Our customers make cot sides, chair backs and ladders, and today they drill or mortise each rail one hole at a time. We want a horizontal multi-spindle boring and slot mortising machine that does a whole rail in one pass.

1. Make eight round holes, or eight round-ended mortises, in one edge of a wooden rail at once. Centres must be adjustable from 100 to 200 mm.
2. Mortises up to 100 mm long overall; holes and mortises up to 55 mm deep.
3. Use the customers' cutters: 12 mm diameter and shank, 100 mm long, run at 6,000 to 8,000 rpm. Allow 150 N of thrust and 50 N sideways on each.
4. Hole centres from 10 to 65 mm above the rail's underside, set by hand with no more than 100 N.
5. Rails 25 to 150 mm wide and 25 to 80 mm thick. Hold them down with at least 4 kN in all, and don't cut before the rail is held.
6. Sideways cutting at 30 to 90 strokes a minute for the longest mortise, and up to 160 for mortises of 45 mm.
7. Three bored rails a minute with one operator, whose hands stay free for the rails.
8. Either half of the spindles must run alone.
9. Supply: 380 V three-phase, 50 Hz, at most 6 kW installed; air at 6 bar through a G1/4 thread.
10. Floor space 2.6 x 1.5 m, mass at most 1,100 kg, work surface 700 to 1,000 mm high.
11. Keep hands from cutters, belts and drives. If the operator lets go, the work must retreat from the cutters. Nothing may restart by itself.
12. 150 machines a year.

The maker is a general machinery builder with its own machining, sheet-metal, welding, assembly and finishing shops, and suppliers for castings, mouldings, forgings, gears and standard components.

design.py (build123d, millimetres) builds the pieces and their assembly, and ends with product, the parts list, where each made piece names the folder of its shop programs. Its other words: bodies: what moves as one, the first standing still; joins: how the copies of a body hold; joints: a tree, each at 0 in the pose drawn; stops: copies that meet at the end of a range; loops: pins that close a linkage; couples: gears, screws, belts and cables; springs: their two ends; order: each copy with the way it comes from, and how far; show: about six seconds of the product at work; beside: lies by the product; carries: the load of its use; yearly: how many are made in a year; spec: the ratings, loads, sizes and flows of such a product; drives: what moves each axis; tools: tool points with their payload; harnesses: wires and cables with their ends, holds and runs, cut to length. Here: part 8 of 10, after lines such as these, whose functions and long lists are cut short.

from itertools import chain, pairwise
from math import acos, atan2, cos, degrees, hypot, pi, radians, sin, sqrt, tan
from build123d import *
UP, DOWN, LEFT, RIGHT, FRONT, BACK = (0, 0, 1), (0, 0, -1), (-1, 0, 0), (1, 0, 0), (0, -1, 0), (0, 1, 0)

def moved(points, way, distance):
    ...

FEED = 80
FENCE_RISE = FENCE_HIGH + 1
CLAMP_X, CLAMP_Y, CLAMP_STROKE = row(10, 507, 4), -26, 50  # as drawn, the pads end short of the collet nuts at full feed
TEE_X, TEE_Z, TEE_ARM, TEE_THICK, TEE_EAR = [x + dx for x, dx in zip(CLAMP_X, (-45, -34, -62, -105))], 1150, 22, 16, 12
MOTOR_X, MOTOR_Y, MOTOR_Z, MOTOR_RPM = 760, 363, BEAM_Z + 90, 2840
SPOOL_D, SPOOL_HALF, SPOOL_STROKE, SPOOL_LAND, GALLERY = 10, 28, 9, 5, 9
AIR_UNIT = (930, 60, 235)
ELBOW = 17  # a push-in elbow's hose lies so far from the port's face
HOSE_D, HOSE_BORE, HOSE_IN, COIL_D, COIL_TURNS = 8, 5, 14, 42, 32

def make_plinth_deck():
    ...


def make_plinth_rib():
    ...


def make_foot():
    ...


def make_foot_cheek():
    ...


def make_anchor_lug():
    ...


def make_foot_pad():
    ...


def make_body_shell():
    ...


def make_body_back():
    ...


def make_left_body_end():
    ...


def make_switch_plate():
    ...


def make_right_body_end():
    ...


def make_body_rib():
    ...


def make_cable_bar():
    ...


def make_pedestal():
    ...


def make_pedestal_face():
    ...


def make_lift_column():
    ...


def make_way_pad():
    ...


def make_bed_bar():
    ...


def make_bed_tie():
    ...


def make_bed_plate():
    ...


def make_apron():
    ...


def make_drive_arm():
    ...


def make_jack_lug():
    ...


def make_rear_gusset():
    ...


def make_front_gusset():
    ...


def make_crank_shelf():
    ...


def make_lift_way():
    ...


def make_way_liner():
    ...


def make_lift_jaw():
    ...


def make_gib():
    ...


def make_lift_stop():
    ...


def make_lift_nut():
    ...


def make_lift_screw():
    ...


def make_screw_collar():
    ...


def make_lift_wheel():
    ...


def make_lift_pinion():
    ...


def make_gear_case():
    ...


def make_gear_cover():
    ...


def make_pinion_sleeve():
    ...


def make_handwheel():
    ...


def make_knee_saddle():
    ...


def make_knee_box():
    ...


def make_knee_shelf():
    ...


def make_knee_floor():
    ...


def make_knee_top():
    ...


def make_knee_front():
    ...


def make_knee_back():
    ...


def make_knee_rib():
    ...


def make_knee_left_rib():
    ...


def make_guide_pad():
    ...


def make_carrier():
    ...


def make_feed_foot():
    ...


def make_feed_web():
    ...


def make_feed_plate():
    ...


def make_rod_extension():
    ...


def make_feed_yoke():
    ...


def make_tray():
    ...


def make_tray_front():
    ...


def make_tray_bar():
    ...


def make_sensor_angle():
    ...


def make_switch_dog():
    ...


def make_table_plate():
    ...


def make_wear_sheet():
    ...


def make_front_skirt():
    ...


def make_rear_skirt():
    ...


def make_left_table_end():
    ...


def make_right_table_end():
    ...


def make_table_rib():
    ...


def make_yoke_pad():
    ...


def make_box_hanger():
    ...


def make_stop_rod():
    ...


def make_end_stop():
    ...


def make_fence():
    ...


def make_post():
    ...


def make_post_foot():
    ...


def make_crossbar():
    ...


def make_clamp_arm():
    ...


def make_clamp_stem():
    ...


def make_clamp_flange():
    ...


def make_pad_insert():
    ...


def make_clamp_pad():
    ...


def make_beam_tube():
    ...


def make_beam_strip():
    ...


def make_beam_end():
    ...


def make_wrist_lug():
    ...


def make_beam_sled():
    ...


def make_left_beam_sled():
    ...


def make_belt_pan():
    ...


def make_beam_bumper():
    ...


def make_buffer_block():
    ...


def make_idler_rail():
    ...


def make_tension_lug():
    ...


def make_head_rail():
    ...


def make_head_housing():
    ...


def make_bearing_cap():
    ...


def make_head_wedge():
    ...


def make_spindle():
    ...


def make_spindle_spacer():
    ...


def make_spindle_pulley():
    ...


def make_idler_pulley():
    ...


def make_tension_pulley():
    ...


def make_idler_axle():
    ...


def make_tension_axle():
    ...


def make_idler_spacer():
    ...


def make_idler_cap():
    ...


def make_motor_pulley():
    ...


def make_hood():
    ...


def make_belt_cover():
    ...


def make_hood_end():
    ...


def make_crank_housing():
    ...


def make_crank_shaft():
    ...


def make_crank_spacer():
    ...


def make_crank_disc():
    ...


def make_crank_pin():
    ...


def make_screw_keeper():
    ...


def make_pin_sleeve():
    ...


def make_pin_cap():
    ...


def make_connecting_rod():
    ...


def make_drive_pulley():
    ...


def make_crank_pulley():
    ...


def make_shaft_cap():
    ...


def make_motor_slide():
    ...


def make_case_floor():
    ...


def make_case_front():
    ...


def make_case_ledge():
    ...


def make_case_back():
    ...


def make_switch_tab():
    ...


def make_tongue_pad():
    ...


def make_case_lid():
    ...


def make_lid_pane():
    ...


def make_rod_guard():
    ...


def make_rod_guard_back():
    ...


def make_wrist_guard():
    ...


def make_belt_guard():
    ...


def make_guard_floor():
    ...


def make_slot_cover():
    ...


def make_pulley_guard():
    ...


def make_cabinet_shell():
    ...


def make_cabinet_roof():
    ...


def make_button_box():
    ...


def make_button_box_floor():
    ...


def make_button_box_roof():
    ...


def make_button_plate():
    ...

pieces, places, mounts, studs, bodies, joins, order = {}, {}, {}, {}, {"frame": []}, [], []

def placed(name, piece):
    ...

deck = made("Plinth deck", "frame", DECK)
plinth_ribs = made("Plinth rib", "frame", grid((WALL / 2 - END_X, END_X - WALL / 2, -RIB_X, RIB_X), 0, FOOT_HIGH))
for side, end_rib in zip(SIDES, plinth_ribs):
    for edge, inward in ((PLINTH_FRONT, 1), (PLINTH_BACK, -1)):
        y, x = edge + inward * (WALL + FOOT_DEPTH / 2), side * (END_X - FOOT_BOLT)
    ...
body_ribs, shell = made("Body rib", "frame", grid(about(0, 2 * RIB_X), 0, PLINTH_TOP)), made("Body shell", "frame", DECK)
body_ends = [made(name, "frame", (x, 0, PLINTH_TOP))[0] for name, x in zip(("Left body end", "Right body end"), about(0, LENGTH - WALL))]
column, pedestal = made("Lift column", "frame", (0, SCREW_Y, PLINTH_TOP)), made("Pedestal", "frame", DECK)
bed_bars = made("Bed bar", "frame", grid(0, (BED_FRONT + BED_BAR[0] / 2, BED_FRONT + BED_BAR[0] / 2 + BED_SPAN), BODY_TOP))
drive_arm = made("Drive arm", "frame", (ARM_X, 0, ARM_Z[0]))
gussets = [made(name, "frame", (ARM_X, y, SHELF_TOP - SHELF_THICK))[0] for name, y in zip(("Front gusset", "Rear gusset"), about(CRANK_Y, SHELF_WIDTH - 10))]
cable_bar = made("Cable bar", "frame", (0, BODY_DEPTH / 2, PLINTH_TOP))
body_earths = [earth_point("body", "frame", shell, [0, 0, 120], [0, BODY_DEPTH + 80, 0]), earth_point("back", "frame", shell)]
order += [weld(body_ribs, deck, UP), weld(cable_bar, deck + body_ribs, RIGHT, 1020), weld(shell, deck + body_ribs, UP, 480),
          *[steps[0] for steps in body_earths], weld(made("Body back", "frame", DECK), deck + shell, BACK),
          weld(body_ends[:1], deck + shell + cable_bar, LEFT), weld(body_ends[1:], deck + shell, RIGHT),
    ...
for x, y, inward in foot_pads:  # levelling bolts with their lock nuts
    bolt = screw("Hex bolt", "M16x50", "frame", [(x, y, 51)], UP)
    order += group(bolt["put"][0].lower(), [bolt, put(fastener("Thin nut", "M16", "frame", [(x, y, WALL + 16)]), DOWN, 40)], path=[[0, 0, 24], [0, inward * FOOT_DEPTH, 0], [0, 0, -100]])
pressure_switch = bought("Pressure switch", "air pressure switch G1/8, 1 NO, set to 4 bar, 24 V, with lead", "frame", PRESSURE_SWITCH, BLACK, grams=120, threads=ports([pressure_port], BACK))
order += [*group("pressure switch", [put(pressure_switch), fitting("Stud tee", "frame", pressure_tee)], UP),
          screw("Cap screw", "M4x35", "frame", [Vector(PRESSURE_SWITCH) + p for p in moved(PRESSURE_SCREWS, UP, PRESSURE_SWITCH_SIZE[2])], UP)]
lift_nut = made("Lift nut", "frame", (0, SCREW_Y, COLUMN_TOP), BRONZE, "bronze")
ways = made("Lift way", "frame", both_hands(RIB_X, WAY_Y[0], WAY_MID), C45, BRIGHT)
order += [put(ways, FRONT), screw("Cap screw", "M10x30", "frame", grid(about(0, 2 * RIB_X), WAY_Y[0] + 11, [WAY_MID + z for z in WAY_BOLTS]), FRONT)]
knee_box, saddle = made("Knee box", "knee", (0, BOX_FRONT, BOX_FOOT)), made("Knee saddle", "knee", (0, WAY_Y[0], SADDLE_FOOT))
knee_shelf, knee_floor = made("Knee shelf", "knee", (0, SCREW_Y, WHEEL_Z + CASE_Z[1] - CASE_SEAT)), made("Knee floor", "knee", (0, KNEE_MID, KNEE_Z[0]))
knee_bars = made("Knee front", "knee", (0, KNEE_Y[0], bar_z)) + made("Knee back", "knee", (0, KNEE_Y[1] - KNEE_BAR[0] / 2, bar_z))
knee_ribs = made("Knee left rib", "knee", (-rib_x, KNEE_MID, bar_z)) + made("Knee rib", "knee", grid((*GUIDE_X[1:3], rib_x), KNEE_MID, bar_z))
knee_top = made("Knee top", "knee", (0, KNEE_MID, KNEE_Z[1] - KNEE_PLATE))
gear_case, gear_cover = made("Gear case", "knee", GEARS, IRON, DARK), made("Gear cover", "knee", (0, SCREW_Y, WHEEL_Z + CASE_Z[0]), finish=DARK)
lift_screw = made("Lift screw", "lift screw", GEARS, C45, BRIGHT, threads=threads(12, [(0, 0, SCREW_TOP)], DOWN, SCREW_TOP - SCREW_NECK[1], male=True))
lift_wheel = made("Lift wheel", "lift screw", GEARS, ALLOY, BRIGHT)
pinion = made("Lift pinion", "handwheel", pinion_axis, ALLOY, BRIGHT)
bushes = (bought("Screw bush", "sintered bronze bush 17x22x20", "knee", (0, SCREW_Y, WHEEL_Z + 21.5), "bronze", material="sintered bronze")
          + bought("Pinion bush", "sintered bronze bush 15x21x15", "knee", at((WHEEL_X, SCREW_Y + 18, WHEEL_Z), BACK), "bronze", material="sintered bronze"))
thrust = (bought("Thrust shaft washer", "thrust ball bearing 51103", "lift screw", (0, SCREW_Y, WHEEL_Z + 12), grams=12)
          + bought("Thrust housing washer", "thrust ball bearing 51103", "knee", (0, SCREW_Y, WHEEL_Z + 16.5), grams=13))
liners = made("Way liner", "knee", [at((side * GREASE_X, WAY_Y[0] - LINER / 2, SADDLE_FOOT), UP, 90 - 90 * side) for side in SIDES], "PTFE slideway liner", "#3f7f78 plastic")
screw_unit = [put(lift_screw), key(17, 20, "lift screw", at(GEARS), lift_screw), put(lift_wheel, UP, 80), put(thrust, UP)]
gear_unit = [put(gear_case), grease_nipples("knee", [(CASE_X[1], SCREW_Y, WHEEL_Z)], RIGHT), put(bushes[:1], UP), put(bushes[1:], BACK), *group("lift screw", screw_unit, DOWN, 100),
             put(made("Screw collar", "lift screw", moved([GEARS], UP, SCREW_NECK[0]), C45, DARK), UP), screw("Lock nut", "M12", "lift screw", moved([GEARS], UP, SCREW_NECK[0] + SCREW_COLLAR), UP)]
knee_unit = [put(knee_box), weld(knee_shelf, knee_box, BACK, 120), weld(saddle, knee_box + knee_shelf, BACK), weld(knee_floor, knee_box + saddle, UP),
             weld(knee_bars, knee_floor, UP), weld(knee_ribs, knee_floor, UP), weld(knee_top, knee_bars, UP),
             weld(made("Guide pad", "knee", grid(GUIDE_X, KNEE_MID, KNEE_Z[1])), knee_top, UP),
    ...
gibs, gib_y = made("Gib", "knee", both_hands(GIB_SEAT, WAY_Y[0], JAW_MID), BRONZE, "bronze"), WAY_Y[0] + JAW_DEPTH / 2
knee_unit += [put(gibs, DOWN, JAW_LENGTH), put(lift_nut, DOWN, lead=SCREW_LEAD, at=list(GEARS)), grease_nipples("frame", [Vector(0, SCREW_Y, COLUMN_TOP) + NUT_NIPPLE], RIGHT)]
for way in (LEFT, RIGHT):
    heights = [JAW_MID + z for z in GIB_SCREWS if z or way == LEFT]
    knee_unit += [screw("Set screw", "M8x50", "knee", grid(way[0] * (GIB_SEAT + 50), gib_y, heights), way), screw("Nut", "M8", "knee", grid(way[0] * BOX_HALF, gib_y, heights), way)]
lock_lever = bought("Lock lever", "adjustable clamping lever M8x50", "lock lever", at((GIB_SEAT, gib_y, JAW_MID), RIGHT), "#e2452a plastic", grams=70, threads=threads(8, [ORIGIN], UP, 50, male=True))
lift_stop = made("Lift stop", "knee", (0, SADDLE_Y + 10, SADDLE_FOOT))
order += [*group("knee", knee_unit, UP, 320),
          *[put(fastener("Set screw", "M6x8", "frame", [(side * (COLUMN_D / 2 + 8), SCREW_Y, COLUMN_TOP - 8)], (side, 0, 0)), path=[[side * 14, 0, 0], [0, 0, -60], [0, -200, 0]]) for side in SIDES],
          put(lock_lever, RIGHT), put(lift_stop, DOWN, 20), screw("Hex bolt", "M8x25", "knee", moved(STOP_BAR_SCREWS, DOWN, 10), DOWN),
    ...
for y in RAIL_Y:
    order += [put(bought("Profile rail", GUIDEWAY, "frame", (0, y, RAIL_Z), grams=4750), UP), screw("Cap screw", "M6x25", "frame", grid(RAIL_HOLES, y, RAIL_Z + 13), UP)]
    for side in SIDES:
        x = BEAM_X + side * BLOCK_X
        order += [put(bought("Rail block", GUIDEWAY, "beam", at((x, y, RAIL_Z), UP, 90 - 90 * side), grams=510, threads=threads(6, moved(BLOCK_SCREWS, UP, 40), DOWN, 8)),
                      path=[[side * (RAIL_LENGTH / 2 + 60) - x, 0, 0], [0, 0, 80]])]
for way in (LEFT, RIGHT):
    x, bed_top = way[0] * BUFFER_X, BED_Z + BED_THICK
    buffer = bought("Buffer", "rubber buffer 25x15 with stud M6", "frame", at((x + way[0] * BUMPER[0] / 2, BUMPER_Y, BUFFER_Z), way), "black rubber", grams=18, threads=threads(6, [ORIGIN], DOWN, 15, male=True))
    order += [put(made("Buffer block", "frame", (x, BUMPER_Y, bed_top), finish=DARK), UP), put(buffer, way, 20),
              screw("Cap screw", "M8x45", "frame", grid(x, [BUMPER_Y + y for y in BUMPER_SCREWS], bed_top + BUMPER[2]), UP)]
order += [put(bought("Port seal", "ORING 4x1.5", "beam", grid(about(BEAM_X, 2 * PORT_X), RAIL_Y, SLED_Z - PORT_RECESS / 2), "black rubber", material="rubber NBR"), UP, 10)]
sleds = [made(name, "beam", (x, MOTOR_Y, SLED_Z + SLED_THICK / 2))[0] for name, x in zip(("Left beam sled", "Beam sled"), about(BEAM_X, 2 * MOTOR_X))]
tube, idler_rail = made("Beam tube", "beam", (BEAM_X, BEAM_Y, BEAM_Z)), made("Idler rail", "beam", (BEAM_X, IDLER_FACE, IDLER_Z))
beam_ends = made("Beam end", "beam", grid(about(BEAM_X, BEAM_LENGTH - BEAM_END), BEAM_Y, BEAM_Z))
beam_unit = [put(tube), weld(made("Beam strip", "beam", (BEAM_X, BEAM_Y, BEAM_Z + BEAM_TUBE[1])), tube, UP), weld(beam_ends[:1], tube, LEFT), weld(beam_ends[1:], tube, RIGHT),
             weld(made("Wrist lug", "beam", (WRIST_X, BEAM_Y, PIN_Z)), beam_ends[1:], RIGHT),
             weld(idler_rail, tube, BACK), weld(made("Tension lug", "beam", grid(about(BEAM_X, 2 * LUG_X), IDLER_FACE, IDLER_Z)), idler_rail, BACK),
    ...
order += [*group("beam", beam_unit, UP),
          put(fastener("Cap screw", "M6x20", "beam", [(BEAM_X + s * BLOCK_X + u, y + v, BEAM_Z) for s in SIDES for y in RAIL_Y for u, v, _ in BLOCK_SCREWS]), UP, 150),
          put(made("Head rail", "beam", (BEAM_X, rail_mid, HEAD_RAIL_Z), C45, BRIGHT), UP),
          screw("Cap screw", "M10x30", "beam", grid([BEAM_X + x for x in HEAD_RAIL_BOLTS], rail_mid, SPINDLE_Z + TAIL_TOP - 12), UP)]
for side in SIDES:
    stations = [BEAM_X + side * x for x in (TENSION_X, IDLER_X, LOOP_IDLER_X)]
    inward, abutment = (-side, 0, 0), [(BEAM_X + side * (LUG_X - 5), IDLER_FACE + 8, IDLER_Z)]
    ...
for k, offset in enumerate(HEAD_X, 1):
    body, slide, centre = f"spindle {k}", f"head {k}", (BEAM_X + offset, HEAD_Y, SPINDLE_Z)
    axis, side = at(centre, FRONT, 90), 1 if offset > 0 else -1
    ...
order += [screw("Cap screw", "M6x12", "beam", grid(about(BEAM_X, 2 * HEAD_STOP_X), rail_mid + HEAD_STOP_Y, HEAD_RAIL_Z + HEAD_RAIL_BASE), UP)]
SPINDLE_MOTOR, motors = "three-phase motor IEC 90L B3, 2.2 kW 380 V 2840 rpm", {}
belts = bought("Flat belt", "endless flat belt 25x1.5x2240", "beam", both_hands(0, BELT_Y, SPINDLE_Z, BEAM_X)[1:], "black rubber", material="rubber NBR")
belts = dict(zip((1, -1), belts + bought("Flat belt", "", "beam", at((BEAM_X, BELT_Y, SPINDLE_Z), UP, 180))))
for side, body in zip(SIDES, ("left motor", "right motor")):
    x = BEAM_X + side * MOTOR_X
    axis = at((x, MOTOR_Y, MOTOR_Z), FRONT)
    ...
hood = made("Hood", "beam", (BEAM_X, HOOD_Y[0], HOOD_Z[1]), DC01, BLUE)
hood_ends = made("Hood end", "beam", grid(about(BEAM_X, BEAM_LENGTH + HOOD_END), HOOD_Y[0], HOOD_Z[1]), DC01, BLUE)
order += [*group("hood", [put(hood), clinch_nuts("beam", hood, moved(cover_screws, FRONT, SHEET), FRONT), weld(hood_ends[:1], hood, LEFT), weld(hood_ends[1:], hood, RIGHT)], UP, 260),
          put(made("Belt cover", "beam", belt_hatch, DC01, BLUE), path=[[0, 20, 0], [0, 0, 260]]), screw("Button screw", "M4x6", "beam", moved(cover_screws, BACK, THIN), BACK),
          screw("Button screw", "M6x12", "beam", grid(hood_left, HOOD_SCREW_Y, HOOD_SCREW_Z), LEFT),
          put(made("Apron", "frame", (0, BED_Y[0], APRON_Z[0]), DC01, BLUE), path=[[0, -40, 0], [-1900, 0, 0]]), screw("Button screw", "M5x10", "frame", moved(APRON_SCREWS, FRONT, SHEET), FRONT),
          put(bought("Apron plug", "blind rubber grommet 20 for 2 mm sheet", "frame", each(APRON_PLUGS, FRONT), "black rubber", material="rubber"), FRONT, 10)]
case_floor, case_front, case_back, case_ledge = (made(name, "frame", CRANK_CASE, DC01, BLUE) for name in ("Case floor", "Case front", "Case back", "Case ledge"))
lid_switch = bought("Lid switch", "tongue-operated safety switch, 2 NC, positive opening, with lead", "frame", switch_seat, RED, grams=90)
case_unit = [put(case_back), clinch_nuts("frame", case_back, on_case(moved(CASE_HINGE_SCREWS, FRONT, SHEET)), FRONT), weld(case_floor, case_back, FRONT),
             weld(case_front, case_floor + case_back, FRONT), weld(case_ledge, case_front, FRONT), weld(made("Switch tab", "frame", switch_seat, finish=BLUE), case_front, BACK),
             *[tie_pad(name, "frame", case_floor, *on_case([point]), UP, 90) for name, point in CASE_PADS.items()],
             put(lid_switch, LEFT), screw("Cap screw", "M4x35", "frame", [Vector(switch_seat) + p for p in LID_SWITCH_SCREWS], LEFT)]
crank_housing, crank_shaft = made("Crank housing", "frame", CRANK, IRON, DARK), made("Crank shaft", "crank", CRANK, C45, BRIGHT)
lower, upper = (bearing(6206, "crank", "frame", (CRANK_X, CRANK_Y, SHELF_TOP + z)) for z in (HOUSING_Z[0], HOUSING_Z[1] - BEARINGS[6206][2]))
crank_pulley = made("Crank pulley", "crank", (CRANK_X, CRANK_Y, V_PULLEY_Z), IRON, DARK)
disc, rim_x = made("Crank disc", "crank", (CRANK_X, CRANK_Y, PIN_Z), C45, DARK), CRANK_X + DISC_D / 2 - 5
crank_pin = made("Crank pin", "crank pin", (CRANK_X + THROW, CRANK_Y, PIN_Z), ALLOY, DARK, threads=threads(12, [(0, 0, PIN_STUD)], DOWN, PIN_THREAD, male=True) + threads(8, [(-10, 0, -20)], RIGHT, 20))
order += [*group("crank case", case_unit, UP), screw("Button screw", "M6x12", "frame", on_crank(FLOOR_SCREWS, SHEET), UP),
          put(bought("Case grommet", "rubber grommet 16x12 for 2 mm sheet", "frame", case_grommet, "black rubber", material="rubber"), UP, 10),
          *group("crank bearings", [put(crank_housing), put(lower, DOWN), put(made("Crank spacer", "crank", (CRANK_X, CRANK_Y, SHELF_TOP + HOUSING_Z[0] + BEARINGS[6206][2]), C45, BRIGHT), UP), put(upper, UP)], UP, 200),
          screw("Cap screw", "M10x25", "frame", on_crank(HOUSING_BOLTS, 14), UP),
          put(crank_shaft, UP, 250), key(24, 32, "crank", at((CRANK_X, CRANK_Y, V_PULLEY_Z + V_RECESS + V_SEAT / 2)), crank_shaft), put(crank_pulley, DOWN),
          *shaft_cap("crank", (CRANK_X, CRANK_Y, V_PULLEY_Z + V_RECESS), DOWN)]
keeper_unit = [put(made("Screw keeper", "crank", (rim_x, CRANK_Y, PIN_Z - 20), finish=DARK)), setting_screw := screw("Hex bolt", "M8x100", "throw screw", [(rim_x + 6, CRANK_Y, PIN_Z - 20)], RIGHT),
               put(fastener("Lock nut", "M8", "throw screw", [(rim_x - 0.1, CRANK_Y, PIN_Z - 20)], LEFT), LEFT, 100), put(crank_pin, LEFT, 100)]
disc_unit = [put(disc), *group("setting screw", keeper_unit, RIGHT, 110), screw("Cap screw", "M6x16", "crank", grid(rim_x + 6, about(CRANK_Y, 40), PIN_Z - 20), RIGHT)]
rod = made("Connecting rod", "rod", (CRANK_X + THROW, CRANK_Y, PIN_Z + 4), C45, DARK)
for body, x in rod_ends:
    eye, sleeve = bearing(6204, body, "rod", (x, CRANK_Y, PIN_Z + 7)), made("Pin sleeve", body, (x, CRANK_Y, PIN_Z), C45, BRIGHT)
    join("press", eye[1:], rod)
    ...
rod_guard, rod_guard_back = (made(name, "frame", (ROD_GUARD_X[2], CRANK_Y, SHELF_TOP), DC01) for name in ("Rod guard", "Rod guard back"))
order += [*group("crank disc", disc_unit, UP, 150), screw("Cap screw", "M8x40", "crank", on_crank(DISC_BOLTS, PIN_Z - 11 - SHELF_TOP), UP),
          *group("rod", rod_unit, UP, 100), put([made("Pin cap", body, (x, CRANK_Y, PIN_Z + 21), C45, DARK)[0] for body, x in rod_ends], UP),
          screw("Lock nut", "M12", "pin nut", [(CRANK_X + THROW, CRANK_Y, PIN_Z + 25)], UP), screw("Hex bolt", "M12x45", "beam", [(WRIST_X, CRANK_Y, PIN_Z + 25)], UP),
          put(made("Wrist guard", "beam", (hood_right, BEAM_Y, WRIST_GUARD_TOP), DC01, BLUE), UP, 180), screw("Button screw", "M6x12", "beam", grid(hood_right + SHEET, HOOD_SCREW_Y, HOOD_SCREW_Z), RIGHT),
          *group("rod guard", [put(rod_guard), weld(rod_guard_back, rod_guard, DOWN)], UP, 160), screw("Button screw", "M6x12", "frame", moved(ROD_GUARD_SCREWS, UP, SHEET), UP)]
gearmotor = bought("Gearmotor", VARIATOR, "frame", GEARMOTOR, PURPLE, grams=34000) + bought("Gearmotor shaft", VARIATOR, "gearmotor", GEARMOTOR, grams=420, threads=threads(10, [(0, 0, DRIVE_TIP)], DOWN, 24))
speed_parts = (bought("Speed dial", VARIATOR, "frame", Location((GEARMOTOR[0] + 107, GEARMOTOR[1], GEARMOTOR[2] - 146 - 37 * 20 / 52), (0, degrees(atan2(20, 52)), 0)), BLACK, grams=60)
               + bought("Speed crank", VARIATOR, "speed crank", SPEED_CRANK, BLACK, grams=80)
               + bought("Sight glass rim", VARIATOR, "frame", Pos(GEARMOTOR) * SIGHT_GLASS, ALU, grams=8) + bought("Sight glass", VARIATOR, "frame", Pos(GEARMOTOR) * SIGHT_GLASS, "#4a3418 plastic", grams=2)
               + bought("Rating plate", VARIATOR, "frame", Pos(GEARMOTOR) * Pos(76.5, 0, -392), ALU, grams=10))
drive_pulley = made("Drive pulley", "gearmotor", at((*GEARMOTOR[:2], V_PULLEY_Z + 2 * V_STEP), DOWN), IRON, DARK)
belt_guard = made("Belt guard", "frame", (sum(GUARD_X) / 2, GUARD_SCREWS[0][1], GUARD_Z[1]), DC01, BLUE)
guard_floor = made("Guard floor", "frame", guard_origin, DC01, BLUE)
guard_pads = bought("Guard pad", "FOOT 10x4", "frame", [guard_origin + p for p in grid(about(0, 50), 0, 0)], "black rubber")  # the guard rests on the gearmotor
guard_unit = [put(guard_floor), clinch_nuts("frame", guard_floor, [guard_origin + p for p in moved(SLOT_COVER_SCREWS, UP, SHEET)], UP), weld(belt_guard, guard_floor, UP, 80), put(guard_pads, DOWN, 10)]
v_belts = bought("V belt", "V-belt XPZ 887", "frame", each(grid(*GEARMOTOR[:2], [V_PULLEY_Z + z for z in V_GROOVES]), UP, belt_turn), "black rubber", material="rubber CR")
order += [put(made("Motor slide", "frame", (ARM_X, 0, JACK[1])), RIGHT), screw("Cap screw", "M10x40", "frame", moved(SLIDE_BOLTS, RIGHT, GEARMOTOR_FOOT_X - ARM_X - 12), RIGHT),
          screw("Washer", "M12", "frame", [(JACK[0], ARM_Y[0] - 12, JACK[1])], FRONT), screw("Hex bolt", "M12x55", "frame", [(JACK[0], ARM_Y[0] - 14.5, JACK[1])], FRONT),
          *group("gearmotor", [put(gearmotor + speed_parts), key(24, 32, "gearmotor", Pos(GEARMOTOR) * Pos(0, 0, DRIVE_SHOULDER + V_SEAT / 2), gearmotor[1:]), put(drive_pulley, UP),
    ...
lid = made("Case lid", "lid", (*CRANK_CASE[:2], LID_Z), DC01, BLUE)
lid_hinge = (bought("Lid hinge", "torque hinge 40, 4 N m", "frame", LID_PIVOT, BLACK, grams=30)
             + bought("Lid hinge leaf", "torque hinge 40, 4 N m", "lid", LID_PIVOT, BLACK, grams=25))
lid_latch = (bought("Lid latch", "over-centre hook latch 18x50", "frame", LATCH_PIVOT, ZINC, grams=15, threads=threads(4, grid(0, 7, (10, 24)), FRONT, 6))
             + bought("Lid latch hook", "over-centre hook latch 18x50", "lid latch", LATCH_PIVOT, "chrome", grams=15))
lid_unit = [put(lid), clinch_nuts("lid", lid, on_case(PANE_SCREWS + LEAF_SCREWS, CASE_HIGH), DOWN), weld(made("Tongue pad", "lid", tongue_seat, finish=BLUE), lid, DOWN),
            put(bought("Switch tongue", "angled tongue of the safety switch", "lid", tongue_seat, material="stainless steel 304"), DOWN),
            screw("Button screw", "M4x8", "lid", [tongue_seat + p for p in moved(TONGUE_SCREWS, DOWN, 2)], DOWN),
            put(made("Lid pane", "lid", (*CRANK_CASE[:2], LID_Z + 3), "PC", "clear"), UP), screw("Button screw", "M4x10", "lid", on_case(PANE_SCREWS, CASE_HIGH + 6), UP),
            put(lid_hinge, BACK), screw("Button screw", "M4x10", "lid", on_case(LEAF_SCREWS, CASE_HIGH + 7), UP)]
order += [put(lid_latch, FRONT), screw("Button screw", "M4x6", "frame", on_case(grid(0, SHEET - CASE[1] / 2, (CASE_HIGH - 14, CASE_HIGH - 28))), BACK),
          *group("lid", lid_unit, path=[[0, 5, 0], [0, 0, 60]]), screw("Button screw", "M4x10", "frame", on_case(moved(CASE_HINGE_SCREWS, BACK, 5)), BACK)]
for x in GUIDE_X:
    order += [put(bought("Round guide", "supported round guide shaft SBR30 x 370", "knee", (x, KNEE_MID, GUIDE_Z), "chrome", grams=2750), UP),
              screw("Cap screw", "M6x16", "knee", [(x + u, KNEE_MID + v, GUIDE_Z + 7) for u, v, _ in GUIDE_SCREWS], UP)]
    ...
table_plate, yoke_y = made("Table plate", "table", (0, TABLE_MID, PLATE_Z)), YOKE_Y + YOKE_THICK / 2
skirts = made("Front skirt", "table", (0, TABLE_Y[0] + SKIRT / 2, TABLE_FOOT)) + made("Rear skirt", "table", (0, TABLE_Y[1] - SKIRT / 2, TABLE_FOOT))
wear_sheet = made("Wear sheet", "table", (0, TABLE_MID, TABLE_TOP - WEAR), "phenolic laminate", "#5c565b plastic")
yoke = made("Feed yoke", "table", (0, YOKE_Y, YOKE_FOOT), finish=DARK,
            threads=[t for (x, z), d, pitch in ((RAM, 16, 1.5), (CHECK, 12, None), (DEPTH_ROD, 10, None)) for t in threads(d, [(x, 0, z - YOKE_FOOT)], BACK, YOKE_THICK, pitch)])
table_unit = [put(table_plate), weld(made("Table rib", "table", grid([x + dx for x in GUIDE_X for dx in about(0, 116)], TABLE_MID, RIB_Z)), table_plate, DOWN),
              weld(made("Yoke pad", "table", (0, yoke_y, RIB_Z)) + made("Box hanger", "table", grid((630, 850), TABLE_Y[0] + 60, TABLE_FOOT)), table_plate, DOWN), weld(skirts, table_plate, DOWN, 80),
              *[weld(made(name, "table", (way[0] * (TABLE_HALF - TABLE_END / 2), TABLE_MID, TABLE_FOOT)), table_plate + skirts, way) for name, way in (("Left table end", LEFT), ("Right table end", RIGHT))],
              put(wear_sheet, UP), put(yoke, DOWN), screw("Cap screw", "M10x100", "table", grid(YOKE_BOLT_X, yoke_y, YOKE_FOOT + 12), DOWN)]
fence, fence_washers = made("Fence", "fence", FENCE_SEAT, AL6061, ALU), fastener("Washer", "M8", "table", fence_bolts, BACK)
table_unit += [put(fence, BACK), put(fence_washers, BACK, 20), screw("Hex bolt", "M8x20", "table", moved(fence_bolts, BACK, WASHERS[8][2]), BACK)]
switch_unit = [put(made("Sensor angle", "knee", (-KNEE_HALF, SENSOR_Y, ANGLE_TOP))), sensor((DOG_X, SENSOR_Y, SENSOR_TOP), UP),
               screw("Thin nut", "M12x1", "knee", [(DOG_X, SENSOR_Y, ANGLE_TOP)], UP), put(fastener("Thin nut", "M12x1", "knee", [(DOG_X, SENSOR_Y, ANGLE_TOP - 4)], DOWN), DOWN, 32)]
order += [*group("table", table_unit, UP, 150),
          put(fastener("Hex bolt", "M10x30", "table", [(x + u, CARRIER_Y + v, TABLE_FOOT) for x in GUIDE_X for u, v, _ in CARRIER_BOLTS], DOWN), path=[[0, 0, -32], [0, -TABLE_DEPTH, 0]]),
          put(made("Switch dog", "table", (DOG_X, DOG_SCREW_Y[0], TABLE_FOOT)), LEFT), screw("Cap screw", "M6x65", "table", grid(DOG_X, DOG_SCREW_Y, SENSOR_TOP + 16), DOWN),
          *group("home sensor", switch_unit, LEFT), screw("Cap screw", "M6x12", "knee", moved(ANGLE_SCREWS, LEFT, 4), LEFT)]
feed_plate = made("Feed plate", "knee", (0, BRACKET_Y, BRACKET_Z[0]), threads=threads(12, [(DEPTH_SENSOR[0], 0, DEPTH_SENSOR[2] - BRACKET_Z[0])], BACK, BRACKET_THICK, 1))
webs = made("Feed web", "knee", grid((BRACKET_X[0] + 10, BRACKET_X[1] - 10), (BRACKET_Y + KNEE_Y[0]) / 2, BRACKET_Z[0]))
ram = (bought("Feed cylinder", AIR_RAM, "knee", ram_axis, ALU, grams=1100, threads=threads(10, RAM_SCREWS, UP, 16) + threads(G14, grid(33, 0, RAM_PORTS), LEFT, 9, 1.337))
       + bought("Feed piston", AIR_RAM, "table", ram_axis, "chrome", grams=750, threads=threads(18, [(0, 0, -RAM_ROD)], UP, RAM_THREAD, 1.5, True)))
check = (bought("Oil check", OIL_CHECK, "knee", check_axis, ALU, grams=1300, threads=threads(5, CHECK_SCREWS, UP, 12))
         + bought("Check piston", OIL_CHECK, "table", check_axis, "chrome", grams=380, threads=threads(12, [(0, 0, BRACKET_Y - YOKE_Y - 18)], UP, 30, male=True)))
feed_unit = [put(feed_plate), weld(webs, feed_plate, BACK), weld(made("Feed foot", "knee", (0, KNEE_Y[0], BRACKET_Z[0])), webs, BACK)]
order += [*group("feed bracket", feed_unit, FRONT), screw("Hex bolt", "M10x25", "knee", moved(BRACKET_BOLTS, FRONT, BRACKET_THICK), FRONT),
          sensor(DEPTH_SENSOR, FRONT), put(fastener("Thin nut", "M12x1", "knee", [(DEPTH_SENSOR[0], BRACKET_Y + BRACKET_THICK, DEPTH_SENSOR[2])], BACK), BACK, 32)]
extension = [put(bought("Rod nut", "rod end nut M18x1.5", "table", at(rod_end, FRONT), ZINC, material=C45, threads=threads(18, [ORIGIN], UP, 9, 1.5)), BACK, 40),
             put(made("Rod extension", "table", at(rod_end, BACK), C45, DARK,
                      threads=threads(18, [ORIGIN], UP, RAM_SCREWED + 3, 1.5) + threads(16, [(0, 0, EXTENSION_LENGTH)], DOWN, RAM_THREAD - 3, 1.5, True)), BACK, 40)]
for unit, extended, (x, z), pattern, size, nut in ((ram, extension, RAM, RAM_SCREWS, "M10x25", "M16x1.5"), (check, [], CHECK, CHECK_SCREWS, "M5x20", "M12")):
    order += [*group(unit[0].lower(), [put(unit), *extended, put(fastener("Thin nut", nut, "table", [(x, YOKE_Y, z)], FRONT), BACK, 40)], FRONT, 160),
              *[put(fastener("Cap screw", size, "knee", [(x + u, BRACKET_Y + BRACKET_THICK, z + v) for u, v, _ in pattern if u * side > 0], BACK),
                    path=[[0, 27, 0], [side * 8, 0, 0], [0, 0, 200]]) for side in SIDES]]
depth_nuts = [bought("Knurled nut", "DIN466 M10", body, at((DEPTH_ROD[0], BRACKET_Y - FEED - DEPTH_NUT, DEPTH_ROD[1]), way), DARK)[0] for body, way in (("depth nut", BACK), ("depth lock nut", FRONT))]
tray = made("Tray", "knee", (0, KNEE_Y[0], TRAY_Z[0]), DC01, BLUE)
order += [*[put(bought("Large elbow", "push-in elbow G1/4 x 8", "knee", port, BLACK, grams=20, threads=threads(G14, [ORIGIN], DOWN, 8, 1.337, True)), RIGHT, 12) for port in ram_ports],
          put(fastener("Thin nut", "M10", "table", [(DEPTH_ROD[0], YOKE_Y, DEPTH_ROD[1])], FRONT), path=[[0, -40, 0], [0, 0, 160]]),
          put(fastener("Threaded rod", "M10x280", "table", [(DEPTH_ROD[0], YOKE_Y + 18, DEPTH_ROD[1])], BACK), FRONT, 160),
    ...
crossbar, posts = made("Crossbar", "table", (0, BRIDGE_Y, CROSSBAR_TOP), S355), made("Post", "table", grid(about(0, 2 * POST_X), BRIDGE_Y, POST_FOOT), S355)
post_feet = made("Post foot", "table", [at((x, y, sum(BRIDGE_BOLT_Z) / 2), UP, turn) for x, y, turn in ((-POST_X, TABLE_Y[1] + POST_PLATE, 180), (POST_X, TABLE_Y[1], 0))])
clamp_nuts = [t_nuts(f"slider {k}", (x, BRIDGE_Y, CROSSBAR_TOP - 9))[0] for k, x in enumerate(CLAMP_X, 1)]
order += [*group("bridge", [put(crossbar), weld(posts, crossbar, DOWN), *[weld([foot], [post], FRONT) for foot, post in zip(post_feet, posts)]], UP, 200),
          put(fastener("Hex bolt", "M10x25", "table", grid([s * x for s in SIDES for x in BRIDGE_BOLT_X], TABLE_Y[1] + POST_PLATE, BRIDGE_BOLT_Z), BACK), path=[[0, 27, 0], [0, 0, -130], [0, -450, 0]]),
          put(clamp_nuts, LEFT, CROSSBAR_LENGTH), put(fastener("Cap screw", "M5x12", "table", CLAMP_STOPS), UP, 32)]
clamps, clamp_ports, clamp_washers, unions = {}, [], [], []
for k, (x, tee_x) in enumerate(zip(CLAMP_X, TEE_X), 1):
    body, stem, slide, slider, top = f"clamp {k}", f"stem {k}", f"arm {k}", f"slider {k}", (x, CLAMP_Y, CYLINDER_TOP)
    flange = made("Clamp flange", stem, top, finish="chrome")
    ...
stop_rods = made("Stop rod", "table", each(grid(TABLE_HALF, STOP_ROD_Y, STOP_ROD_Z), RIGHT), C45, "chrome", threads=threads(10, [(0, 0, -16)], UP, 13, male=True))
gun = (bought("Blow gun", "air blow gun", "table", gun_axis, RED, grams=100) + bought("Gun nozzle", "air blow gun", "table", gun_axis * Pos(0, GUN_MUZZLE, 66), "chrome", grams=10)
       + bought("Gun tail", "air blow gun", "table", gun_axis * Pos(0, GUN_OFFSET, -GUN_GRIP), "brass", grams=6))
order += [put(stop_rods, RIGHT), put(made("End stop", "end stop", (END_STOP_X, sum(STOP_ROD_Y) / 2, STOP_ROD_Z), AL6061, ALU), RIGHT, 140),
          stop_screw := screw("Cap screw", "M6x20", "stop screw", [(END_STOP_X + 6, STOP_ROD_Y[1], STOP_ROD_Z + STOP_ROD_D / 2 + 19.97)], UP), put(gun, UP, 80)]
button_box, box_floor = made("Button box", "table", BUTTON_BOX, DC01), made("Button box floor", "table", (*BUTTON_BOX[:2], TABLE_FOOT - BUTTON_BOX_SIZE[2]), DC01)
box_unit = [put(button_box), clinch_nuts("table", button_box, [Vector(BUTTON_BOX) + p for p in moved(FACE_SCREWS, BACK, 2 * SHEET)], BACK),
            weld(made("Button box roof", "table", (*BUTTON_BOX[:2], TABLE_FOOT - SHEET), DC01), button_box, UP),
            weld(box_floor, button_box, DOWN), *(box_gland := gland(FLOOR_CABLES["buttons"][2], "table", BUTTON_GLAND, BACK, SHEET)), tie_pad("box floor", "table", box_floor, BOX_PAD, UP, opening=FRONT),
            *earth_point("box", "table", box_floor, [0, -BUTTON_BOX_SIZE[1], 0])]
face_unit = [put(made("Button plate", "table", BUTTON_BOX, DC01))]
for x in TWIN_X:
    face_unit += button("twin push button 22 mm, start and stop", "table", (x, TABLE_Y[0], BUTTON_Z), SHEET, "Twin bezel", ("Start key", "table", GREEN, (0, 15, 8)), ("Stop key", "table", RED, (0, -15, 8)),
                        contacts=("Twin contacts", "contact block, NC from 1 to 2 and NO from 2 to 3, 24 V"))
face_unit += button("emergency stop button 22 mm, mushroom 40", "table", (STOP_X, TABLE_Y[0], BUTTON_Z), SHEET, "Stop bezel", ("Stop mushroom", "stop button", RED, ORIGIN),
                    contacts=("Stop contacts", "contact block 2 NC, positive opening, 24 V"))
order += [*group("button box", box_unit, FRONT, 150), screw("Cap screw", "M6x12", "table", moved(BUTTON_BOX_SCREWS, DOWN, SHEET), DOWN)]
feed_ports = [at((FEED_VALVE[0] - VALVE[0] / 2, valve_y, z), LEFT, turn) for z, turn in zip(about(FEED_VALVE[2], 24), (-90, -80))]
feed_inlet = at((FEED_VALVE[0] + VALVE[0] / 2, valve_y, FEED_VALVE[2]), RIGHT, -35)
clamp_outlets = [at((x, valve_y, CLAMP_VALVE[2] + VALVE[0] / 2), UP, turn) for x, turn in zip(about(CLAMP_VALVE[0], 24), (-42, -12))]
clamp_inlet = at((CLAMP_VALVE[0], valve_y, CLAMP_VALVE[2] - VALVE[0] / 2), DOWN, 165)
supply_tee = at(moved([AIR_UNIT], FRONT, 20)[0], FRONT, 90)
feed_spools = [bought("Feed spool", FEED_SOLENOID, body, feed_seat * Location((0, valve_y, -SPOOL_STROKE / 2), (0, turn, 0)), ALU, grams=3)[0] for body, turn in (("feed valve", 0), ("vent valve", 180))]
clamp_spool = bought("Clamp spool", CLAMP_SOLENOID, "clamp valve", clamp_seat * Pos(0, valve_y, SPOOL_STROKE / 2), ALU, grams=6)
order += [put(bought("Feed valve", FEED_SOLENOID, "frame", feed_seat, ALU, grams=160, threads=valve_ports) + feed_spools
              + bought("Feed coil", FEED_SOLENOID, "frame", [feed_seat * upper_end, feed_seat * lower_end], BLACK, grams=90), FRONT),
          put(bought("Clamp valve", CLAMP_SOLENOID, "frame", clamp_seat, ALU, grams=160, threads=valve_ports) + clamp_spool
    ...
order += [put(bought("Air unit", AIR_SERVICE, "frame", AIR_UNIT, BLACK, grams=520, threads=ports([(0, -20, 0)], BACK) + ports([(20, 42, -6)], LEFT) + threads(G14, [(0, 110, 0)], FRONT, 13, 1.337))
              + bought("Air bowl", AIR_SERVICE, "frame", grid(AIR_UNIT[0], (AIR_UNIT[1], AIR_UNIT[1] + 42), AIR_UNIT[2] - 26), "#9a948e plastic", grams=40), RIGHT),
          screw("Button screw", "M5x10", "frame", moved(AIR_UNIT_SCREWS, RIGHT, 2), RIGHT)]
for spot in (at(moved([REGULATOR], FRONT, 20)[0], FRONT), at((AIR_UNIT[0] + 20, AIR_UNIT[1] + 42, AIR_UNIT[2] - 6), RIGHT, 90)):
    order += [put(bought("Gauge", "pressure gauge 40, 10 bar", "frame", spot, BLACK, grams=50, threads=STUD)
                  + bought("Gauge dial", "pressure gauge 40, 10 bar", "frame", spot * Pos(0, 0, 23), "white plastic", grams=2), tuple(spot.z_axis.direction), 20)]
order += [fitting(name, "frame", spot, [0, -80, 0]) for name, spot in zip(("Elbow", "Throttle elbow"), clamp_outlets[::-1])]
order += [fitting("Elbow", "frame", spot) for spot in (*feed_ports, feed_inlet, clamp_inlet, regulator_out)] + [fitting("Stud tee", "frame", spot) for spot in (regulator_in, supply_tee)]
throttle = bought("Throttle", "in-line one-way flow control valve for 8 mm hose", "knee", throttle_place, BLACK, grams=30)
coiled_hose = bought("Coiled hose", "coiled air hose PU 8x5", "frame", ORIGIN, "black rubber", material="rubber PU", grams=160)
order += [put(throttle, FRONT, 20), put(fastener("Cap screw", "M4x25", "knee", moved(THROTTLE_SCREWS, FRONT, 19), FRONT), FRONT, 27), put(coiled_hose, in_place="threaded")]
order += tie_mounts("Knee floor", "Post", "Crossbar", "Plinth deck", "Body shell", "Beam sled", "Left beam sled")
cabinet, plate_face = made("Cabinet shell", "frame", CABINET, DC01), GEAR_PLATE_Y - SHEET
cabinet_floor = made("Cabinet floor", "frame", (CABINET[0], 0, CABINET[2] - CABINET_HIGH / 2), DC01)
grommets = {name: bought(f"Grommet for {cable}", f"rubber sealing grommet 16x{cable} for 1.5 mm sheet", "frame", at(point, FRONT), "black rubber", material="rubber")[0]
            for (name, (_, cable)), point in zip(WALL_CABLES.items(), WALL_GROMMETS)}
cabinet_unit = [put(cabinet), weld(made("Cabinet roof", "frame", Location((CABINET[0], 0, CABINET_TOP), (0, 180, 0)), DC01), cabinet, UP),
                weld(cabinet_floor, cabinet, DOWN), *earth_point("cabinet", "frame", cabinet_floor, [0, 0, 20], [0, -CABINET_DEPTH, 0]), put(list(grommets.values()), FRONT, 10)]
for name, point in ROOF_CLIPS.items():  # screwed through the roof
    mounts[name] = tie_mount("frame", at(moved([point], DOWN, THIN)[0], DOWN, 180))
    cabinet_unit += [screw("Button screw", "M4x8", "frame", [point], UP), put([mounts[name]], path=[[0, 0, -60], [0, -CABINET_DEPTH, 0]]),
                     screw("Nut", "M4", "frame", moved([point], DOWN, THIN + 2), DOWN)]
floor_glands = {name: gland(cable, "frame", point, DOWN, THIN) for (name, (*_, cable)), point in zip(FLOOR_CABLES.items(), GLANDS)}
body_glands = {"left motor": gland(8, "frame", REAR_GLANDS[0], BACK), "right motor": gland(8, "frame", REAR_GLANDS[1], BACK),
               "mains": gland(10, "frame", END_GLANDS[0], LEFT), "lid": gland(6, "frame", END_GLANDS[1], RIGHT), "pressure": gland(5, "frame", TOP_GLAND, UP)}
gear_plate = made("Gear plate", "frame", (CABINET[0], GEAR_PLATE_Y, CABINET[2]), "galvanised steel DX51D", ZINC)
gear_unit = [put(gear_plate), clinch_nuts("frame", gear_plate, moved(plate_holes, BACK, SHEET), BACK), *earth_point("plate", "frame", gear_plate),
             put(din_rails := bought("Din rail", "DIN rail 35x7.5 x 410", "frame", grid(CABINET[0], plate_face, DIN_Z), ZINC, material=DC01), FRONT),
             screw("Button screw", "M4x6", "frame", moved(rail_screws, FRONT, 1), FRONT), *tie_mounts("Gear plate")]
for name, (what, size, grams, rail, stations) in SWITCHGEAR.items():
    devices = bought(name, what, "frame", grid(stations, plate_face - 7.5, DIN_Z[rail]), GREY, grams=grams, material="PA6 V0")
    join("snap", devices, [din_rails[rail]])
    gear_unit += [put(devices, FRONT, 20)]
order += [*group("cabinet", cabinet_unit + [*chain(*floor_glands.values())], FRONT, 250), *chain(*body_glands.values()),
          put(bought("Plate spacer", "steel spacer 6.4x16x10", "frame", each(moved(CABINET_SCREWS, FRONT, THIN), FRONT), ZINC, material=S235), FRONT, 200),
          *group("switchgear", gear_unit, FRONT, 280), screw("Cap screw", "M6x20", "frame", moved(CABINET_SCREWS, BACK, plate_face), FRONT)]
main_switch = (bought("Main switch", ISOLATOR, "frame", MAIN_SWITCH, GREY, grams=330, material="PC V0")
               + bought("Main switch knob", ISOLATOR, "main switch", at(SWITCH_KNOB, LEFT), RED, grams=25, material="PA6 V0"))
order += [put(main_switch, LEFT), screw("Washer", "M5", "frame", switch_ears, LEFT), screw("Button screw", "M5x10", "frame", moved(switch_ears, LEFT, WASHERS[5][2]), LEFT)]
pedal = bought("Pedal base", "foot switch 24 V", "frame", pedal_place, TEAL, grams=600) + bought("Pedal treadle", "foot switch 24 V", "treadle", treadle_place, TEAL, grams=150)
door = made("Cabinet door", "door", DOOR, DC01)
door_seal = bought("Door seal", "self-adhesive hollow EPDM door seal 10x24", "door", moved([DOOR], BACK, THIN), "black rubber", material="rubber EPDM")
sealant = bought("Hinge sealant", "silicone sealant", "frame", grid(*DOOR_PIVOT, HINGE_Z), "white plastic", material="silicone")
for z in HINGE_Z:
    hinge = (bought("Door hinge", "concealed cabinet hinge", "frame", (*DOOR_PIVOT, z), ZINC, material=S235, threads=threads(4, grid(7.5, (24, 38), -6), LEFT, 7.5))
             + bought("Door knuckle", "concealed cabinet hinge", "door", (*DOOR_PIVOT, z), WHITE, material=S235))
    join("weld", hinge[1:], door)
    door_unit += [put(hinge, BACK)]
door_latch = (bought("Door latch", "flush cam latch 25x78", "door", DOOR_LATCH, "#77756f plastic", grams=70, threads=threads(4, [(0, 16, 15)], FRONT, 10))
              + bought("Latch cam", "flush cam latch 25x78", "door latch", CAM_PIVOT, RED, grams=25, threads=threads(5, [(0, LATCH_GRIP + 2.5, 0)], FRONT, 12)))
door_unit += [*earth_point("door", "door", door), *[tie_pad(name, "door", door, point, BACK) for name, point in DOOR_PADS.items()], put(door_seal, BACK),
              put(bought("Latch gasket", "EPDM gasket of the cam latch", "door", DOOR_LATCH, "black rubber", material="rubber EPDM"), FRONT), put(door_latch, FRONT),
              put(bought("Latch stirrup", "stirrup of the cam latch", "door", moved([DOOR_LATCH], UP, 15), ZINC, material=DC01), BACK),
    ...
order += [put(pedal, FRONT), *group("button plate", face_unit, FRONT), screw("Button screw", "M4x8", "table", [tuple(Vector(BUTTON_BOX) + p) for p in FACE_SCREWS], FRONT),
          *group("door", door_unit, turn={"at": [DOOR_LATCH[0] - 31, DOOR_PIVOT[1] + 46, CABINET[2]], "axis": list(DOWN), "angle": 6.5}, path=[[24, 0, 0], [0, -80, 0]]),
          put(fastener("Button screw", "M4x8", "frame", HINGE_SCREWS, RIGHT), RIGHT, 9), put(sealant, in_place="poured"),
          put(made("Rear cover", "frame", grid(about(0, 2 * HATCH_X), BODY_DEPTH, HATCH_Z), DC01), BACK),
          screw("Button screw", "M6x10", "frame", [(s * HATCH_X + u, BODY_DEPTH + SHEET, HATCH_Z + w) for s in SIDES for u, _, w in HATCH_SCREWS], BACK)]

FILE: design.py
# Air at 6 bar: 1,870 N from bore 63, 1,178 N from bore 50 and 47 N from a valve's pilot. 2.2 kW at 2,840 rpm is 7.4 N m.
# On the slow step, as drawn, the crank makes 22 to 108 strokes a minute with 52 N m: the beam's 195 kg and a cut of 400 N take 27 (rms) and 52 at the peak, at full stroke and speed.
# For strokes up to 40 the belts go on the fast step: 38 to 189 a minute with 30 N m, of which they take 22 at the peak.
drives = [{"joint": "feed", "by": ram, "rated": 1870, "peak": 1870, "speed": 15},
          *[{"joint": body, "by": unit, "rated": 1178, "peak": 1178, "speed": 50} for body, unit in clamps.items()],
          *[{"joint": name, "by": [valve, *bodies[name]], "rated": 47, "peak": 47, "speed": 300}
            for name, valve in (("feed valve", "Feed valve-1"), ("vent valve", "Feed valve-1"), ("clamp valve", "Clamp valve-1"))],
          {"joint": "gearmotor", "by": gearmotor, "rated": 28, "peak": 56, "speed": 200 * 6},
          *[{"joint": body, "by": unit, "rated": 7.4, "peak": 17, "speed": MOTOR_RPM * 6} for body, _, _, unit in motors.values()]]


def air_way(spot, side=1):
    """A point in the air way of the elbow or tee that is screwed in there, just behind the hose's end."""
    return [round(v, 3) for v in (spot * Pos(side * (TEE_ARM - HOSE_IN - 2), 0, ELBOW)).position]


flows = [{"of": "air", "bar": 6, "in": list(moved([AIR_UNIT], BACK, 106)[0]), "out": air_way(supply_tee, -1), "bore": HOSE_BORE},
         *[{"of": "air", "bar": 6, "in": air_way(inlet), "out": air_way(outlet), "open": {valve: shift}, "shut": {valve: SPOOL_STROKE - shift}}
           for valve, shift, inlet, outlet in (("feed valve", SPOOL_STROKE, feed_inlet, feed_ports[1]), ("vent valve", 0, feed_inlet, feed_ports[0]),
                                               ("clamp valve", SPOOL_STROKE, clamp_inlet, clamp_outlets[0]))]]


def running(seconds):
    return {"left motor": 360 * seconds, "right motor": 360 * seconds, "gearmotor": 240 * seconds}


show = [{"move": {"handwheel": -1440, "fence": FENCE_RISE}, "seconds": 1.3},
        {"move": {"treadle": 8, "clamp valve": SPOOL_STROKE, **{body: 0.8 * CLAMP_STROKE for body in clamps}}, "seconds": 0.8},
        {"move": {"feed valve": SPOOL_STROKE, "vent valve": SPOOL_STROKE, "feed": FEED, **running(3)}, "seconds": 3, "steady": True},
        {"move": {"feed valve": 0, "vent valve": 0, "feed": 0, **running(4.5)}, "seconds": 1.5, "steady": True},
        {"move": {"treadle": 0, "clamp valve": 0, **{body: 0 for body in clamps}}, "seconds": 0.6}]

if __name__ == "__main__":
    assembly = Compound(children=[
        *placed("Plinth deck", make_plinth_deck()),  # Plinth deck
        *placed("Plinth rib", make_plinth_rib()),  # Plinth rib
        *placed("Foot", make_foot()),  # Foot
        *placed("Foot cheek", make_foot_cheek()),  # Foot cheek
        *placed("Foot pad", make_foot_pad()),  # Foot pad
        *placed("Anchor lug", make_anchor_lug()),  # Anchor lug
        *placed("Body rib", make_body_rib()),  # Body rib
        *placed("Body shell", make_body_shell()),  # Body shell
        *placed("Left body end", make_left_body_end()),  # Left body end
        *placed("Right body end", make_right_body_end()),  # Right body end
        *placed("Lift column", make_lift_column()),  # Lift column
        *placed("Pedestal", make_pedestal()),  # Pedestal
        *placed("Bed bar", make_bed_bar()),  # Bed bar
        *placed("Drive arm", make_drive_arm()),  # Drive arm
        *placed("Front gusset", make_front_gusset()),  # Front gusset
        *placed("Rear gusset", make_rear_gusset()),  # Rear gusset
        *placed("Cable bar", make_cable_bar()),  # Cable bar
        *placed("Body back", make_body_back()),  # Body back
        *placed("Pedestal face", make_pedestal_face()),  # Pedestal face
        *placed("Way pad", make_way_pad()),  # Way pad
        *placed("Bed tie", make_bed_tie()),  # Bed tie
        *placed("Bed plate", make_bed_plate()),  # Bed plate
        *placed("Switch plate", make_switch_plate()),  # Switch plate
        *placed("Jack lug", make_jack_lug()),  # Jack lug
        *placed("Crank shelf", make_crank_shelf()),  # Crank shelf
        *placed("Lift nut", make_lift_nut()),  # Lift nut
        *placed("Lift way", make_lift_way()),  # Lift way
        *placed("Knee box", make_knee_box()),  # Knee box
        *placed("Knee saddle", make_knee_saddle()),  # Knee saddle
        *placed("Knee shelf", make_knee_shelf()),  # Knee shelf
        *placed("Knee floor", make_knee_floor()),  # Knee floor
        *placed("Knee front", make_knee_front()),  # Knee front
        *placed("Knee back", make_knee_back()),  # Knee back
        *placed("Knee left rib", make_knee_left_rib()),  # Knee left rib
        *placed("Knee rib", make_knee_rib()),  # Knee rib
        *placed("Knee top", make_knee_top()),  # Knee top
        *placed("Gear case", make_gear_case()),  # Gear case
        *placed("Gear cover", make_gear_cover()),  # Gear cover
        *placed("Lift screw", make_lift_screw()),  # Lift screw
        *placed("Screw collar", make_screw_collar()),  # Screw collar
        *placed("Lift wheel", make_lift_wheel()),  # Lift wheel
        *placed("Lift pinion", make_lift_pinion()),  # Lift pinion
        *placed("Way liner", make_way_liner()),  # Way liner
        *placed("Guide pad", make_guide_pad()),  # Guide pad
        *placed("Pinion sleeve", make_pinion_sleeve()),  # Pinion sleeve
        *placed("Lift jaw", make_lift_jaw()),  # Lift jaw
        *placed("Gib", make_gib()),  # Gib
        *placed("Lift stop", make_lift_stop()),  # Lift stop
        *placed("Handwheel", make_handwheel()),  # Handwheel
        *placed("Buffer block", make_buffer_block()),  # Buffer block
        *placed("Left beam sled", make_left_beam_sled()),  # Left beam sled
        *placed("Beam sled", make_beam_sled()),  # Beam sled
        *placed("Beam tube", make_beam_tube()),  # Beam tube
        *placed("Idler rail", make_idler_rail()),  # Idler rail
        *placed("Beam end", make_beam_end()),  # Beam end
        *placed("Beam strip", make_beam_strip()),  # Beam strip
        *placed("Wrist lug", make_wrist_lug()),  # Wrist lug
        *placed("Tension lug", make_tension_lug()),  # Tension lug
        *placed("Belt pan", make_belt_pan()),  # Belt pan
        *placed("Beam bumper", make_beam_bumper()),  # Beam bumper
        *placed("Head rail", make_head_rail()),  # Head rail
        *placed("Tension pulley", make_tension_pulley()),  # Tension pulley
        *placed("Tension axle", make_tension_axle()),  # Tension axle
        *placed("Idler spacer", make_idler_spacer()),  # Idler spacer
        *placed("Idler cap", make_idler_cap()),  # Idler cap
        *placed("Idler pulley", make_idler_pulley()),  # Idler pulley
        *placed("Idler axle", make_idler_axle()),  # Idler axle
        *placed("Head housing", make_head_housing()),  # Head housing
        *placed("Bearing cap", make_bearing_cap()),  # Bearing cap
        *placed("Spindle", make_spindle()),  # Spindle
        *placed("Spindle pulley", make_spindle_pulley()),  # Spindle pulley
        *placed("Spindle spacer", make_spindle_spacer()),  # Spindle spacer
        *placed("Head wedge", make_head_wedge()),  # Head wedge
        *placed("Motor pulley", make_motor_pulley()),  # Motor pulley
        *placed("Hood", make_hood()),  # Hood
        *placed("Hood end", make_hood_end()),  # Hood end
        *placed("Belt cover", make_belt_cover()),  # Belt cover
        *placed("Apron", make_apron()),  # Apron
        *placed("Case floor", make_case_floor()),  # Case floor
        *placed("Case front", make_case_front()),  # Case front
        *placed("Case back", make_case_back()),  # Case back
        *placed("Case ledge", make_case_ledge()),  # Case ledge
        *placed("Switch tab", make_switch_tab()),  # Switch tab
        *placed("Crank housing", make_crank_housing()),  # Crank housing
        *placed("Crank shaft", make_crank_shaft()),  # Crank shaft
        *placed("Crank pulley", make_crank_pulley()),  # Crank pulley
        *placed("Drive pulley", make_drive_pulley()),  # Drive pulley
        *placed("Crank disc", make_crank_disc()),  # Crank disc
        *placed("Crank pin", make_crank_pin()),  # Crank pin
        *placed("Crank spacer", make_crank_spacer()),  # Crank spacer
        *placed("Shaft cap", make_shaft_cap()),  # Shaft cap
        *placed("Screw keeper", make_screw_keeper()),  # Screw keeper
        *placed("Connecting rod", make_connecting_rod()),  # Connecting rod
        *placed("Pin sleeve", make_pin_sleeve()),  # Pin sleeve
        *placed("Pin cap", make_pin_cap()),  # Pin cap
        *placed("Wrist guard", make_wrist_guard()),  # Wrist guard
        *placed("Rod guard", make_rod_guard()),  # Rod guard
        *placed("Rod guard back", make_rod_guard_back()),  # Rod guard back
        *placed("Belt guard", make_belt_guard()),  # Belt guard
        *placed("Motor slide", make_motor_slide()),  # Motor slide
        *placed("Guard floor", make_guard_floor()),  # Guard floor
        *placed("Slot cover", make_slot_cover()),  # Slot cover
        *placed("Pulley guard", make_pulley_guard()),  # Pulley guard
        *placed("Case lid", make_case_lid()),  # Case lid
        *placed("Lid pane", make_lid_pane()),  # Lid pane
        *placed("Tongue pad", make_tongue_pad()),  # Tongue pad
        *placed("Carrier", make_carrier()),  # Carrier
        *placed("Table plate", make_table_plate()),  # Table plate
        *placed("Front skirt", make_front_skirt()),  # Front skirt
        *placed("Rear skirt", make_rear_skirt()),  # Rear skirt
        *placed("Wear sheet", make_wear_sheet()),  # Wear sheet
        *placed("Feed yoke", make_feed_yoke()),  # Feed yoke
        *placed("Rod extension", make_rod_extension()),  # Rod extension
        *placed("Table rib", make_table_rib()),  # Table rib
        *placed("Yoke pad", make_yoke_pad()),  # Yoke pad
        *placed("Box hanger", make_box_hanger()),  # Box hanger
        *placed("Left table end", make_left_table_end()),  # Left table end
        *placed("Right table end", make_right_table_end()),  # Right table end
        *placed("Sensor angle", make_sensor_angle()),  # Sensor angle
        *placed("Switch dog", make_switch_dog()),  # Switch dog
        *placed("Feed plate", make_feed_plate()),  # Feed plate
        *placed("Feed web", make_feed_web()),  # Feed web
        *placed("Feed foot", make_feed_foot()),  # Feed foot
        *placed("Tray", make_tray()),  # Tray
        *placed("Tray front", make_tray_front()),  # Tray front
        *placed("Tray bar", make_tray_bar()),  # Tray bar
        *placed("Crossbar", make_crossbar()),  # Crossbar
        *placed("Post", make_post()),  # Post
        *placed("Post foot", make_post_foot()),  # Post foot
        *placed("Clamp flange", make_clamp_flange()),  # Clamp flange
        *placed("Pad insert", make_pad_insert()),  # Pad insert
        *placed("Clamp pad", make_clamp_pad()),  # Clamp pad
        *placed("Clamp stem", make_clamp_stem()),  # Clamp stem
        *placed("Clamp arm", make_clamp_arm()),  # Clamp arm
        *placed("Stop rod", make_stop_rod()),  # Stop rod
        *placed("End stop", make_end_stop()),  # End stop
        *placed("Fence", make_fence()),  # Fence
        *placed("Button box", make_button_box()),  # Button box
        *placed("Button box roof", make_button_box_roof()),  # Button box roof
        *placed("Button box floor", make_button_box_floor()),  # Button box floor
        *placed("Button plate", make_button_plate()),  # Button plate
        *placed("Cabinet shell", make_cabinet_shell()),  # Cabinet shell
        *placed("Cabinet roof", make_cabinet_roof()),  # Cabinet roof
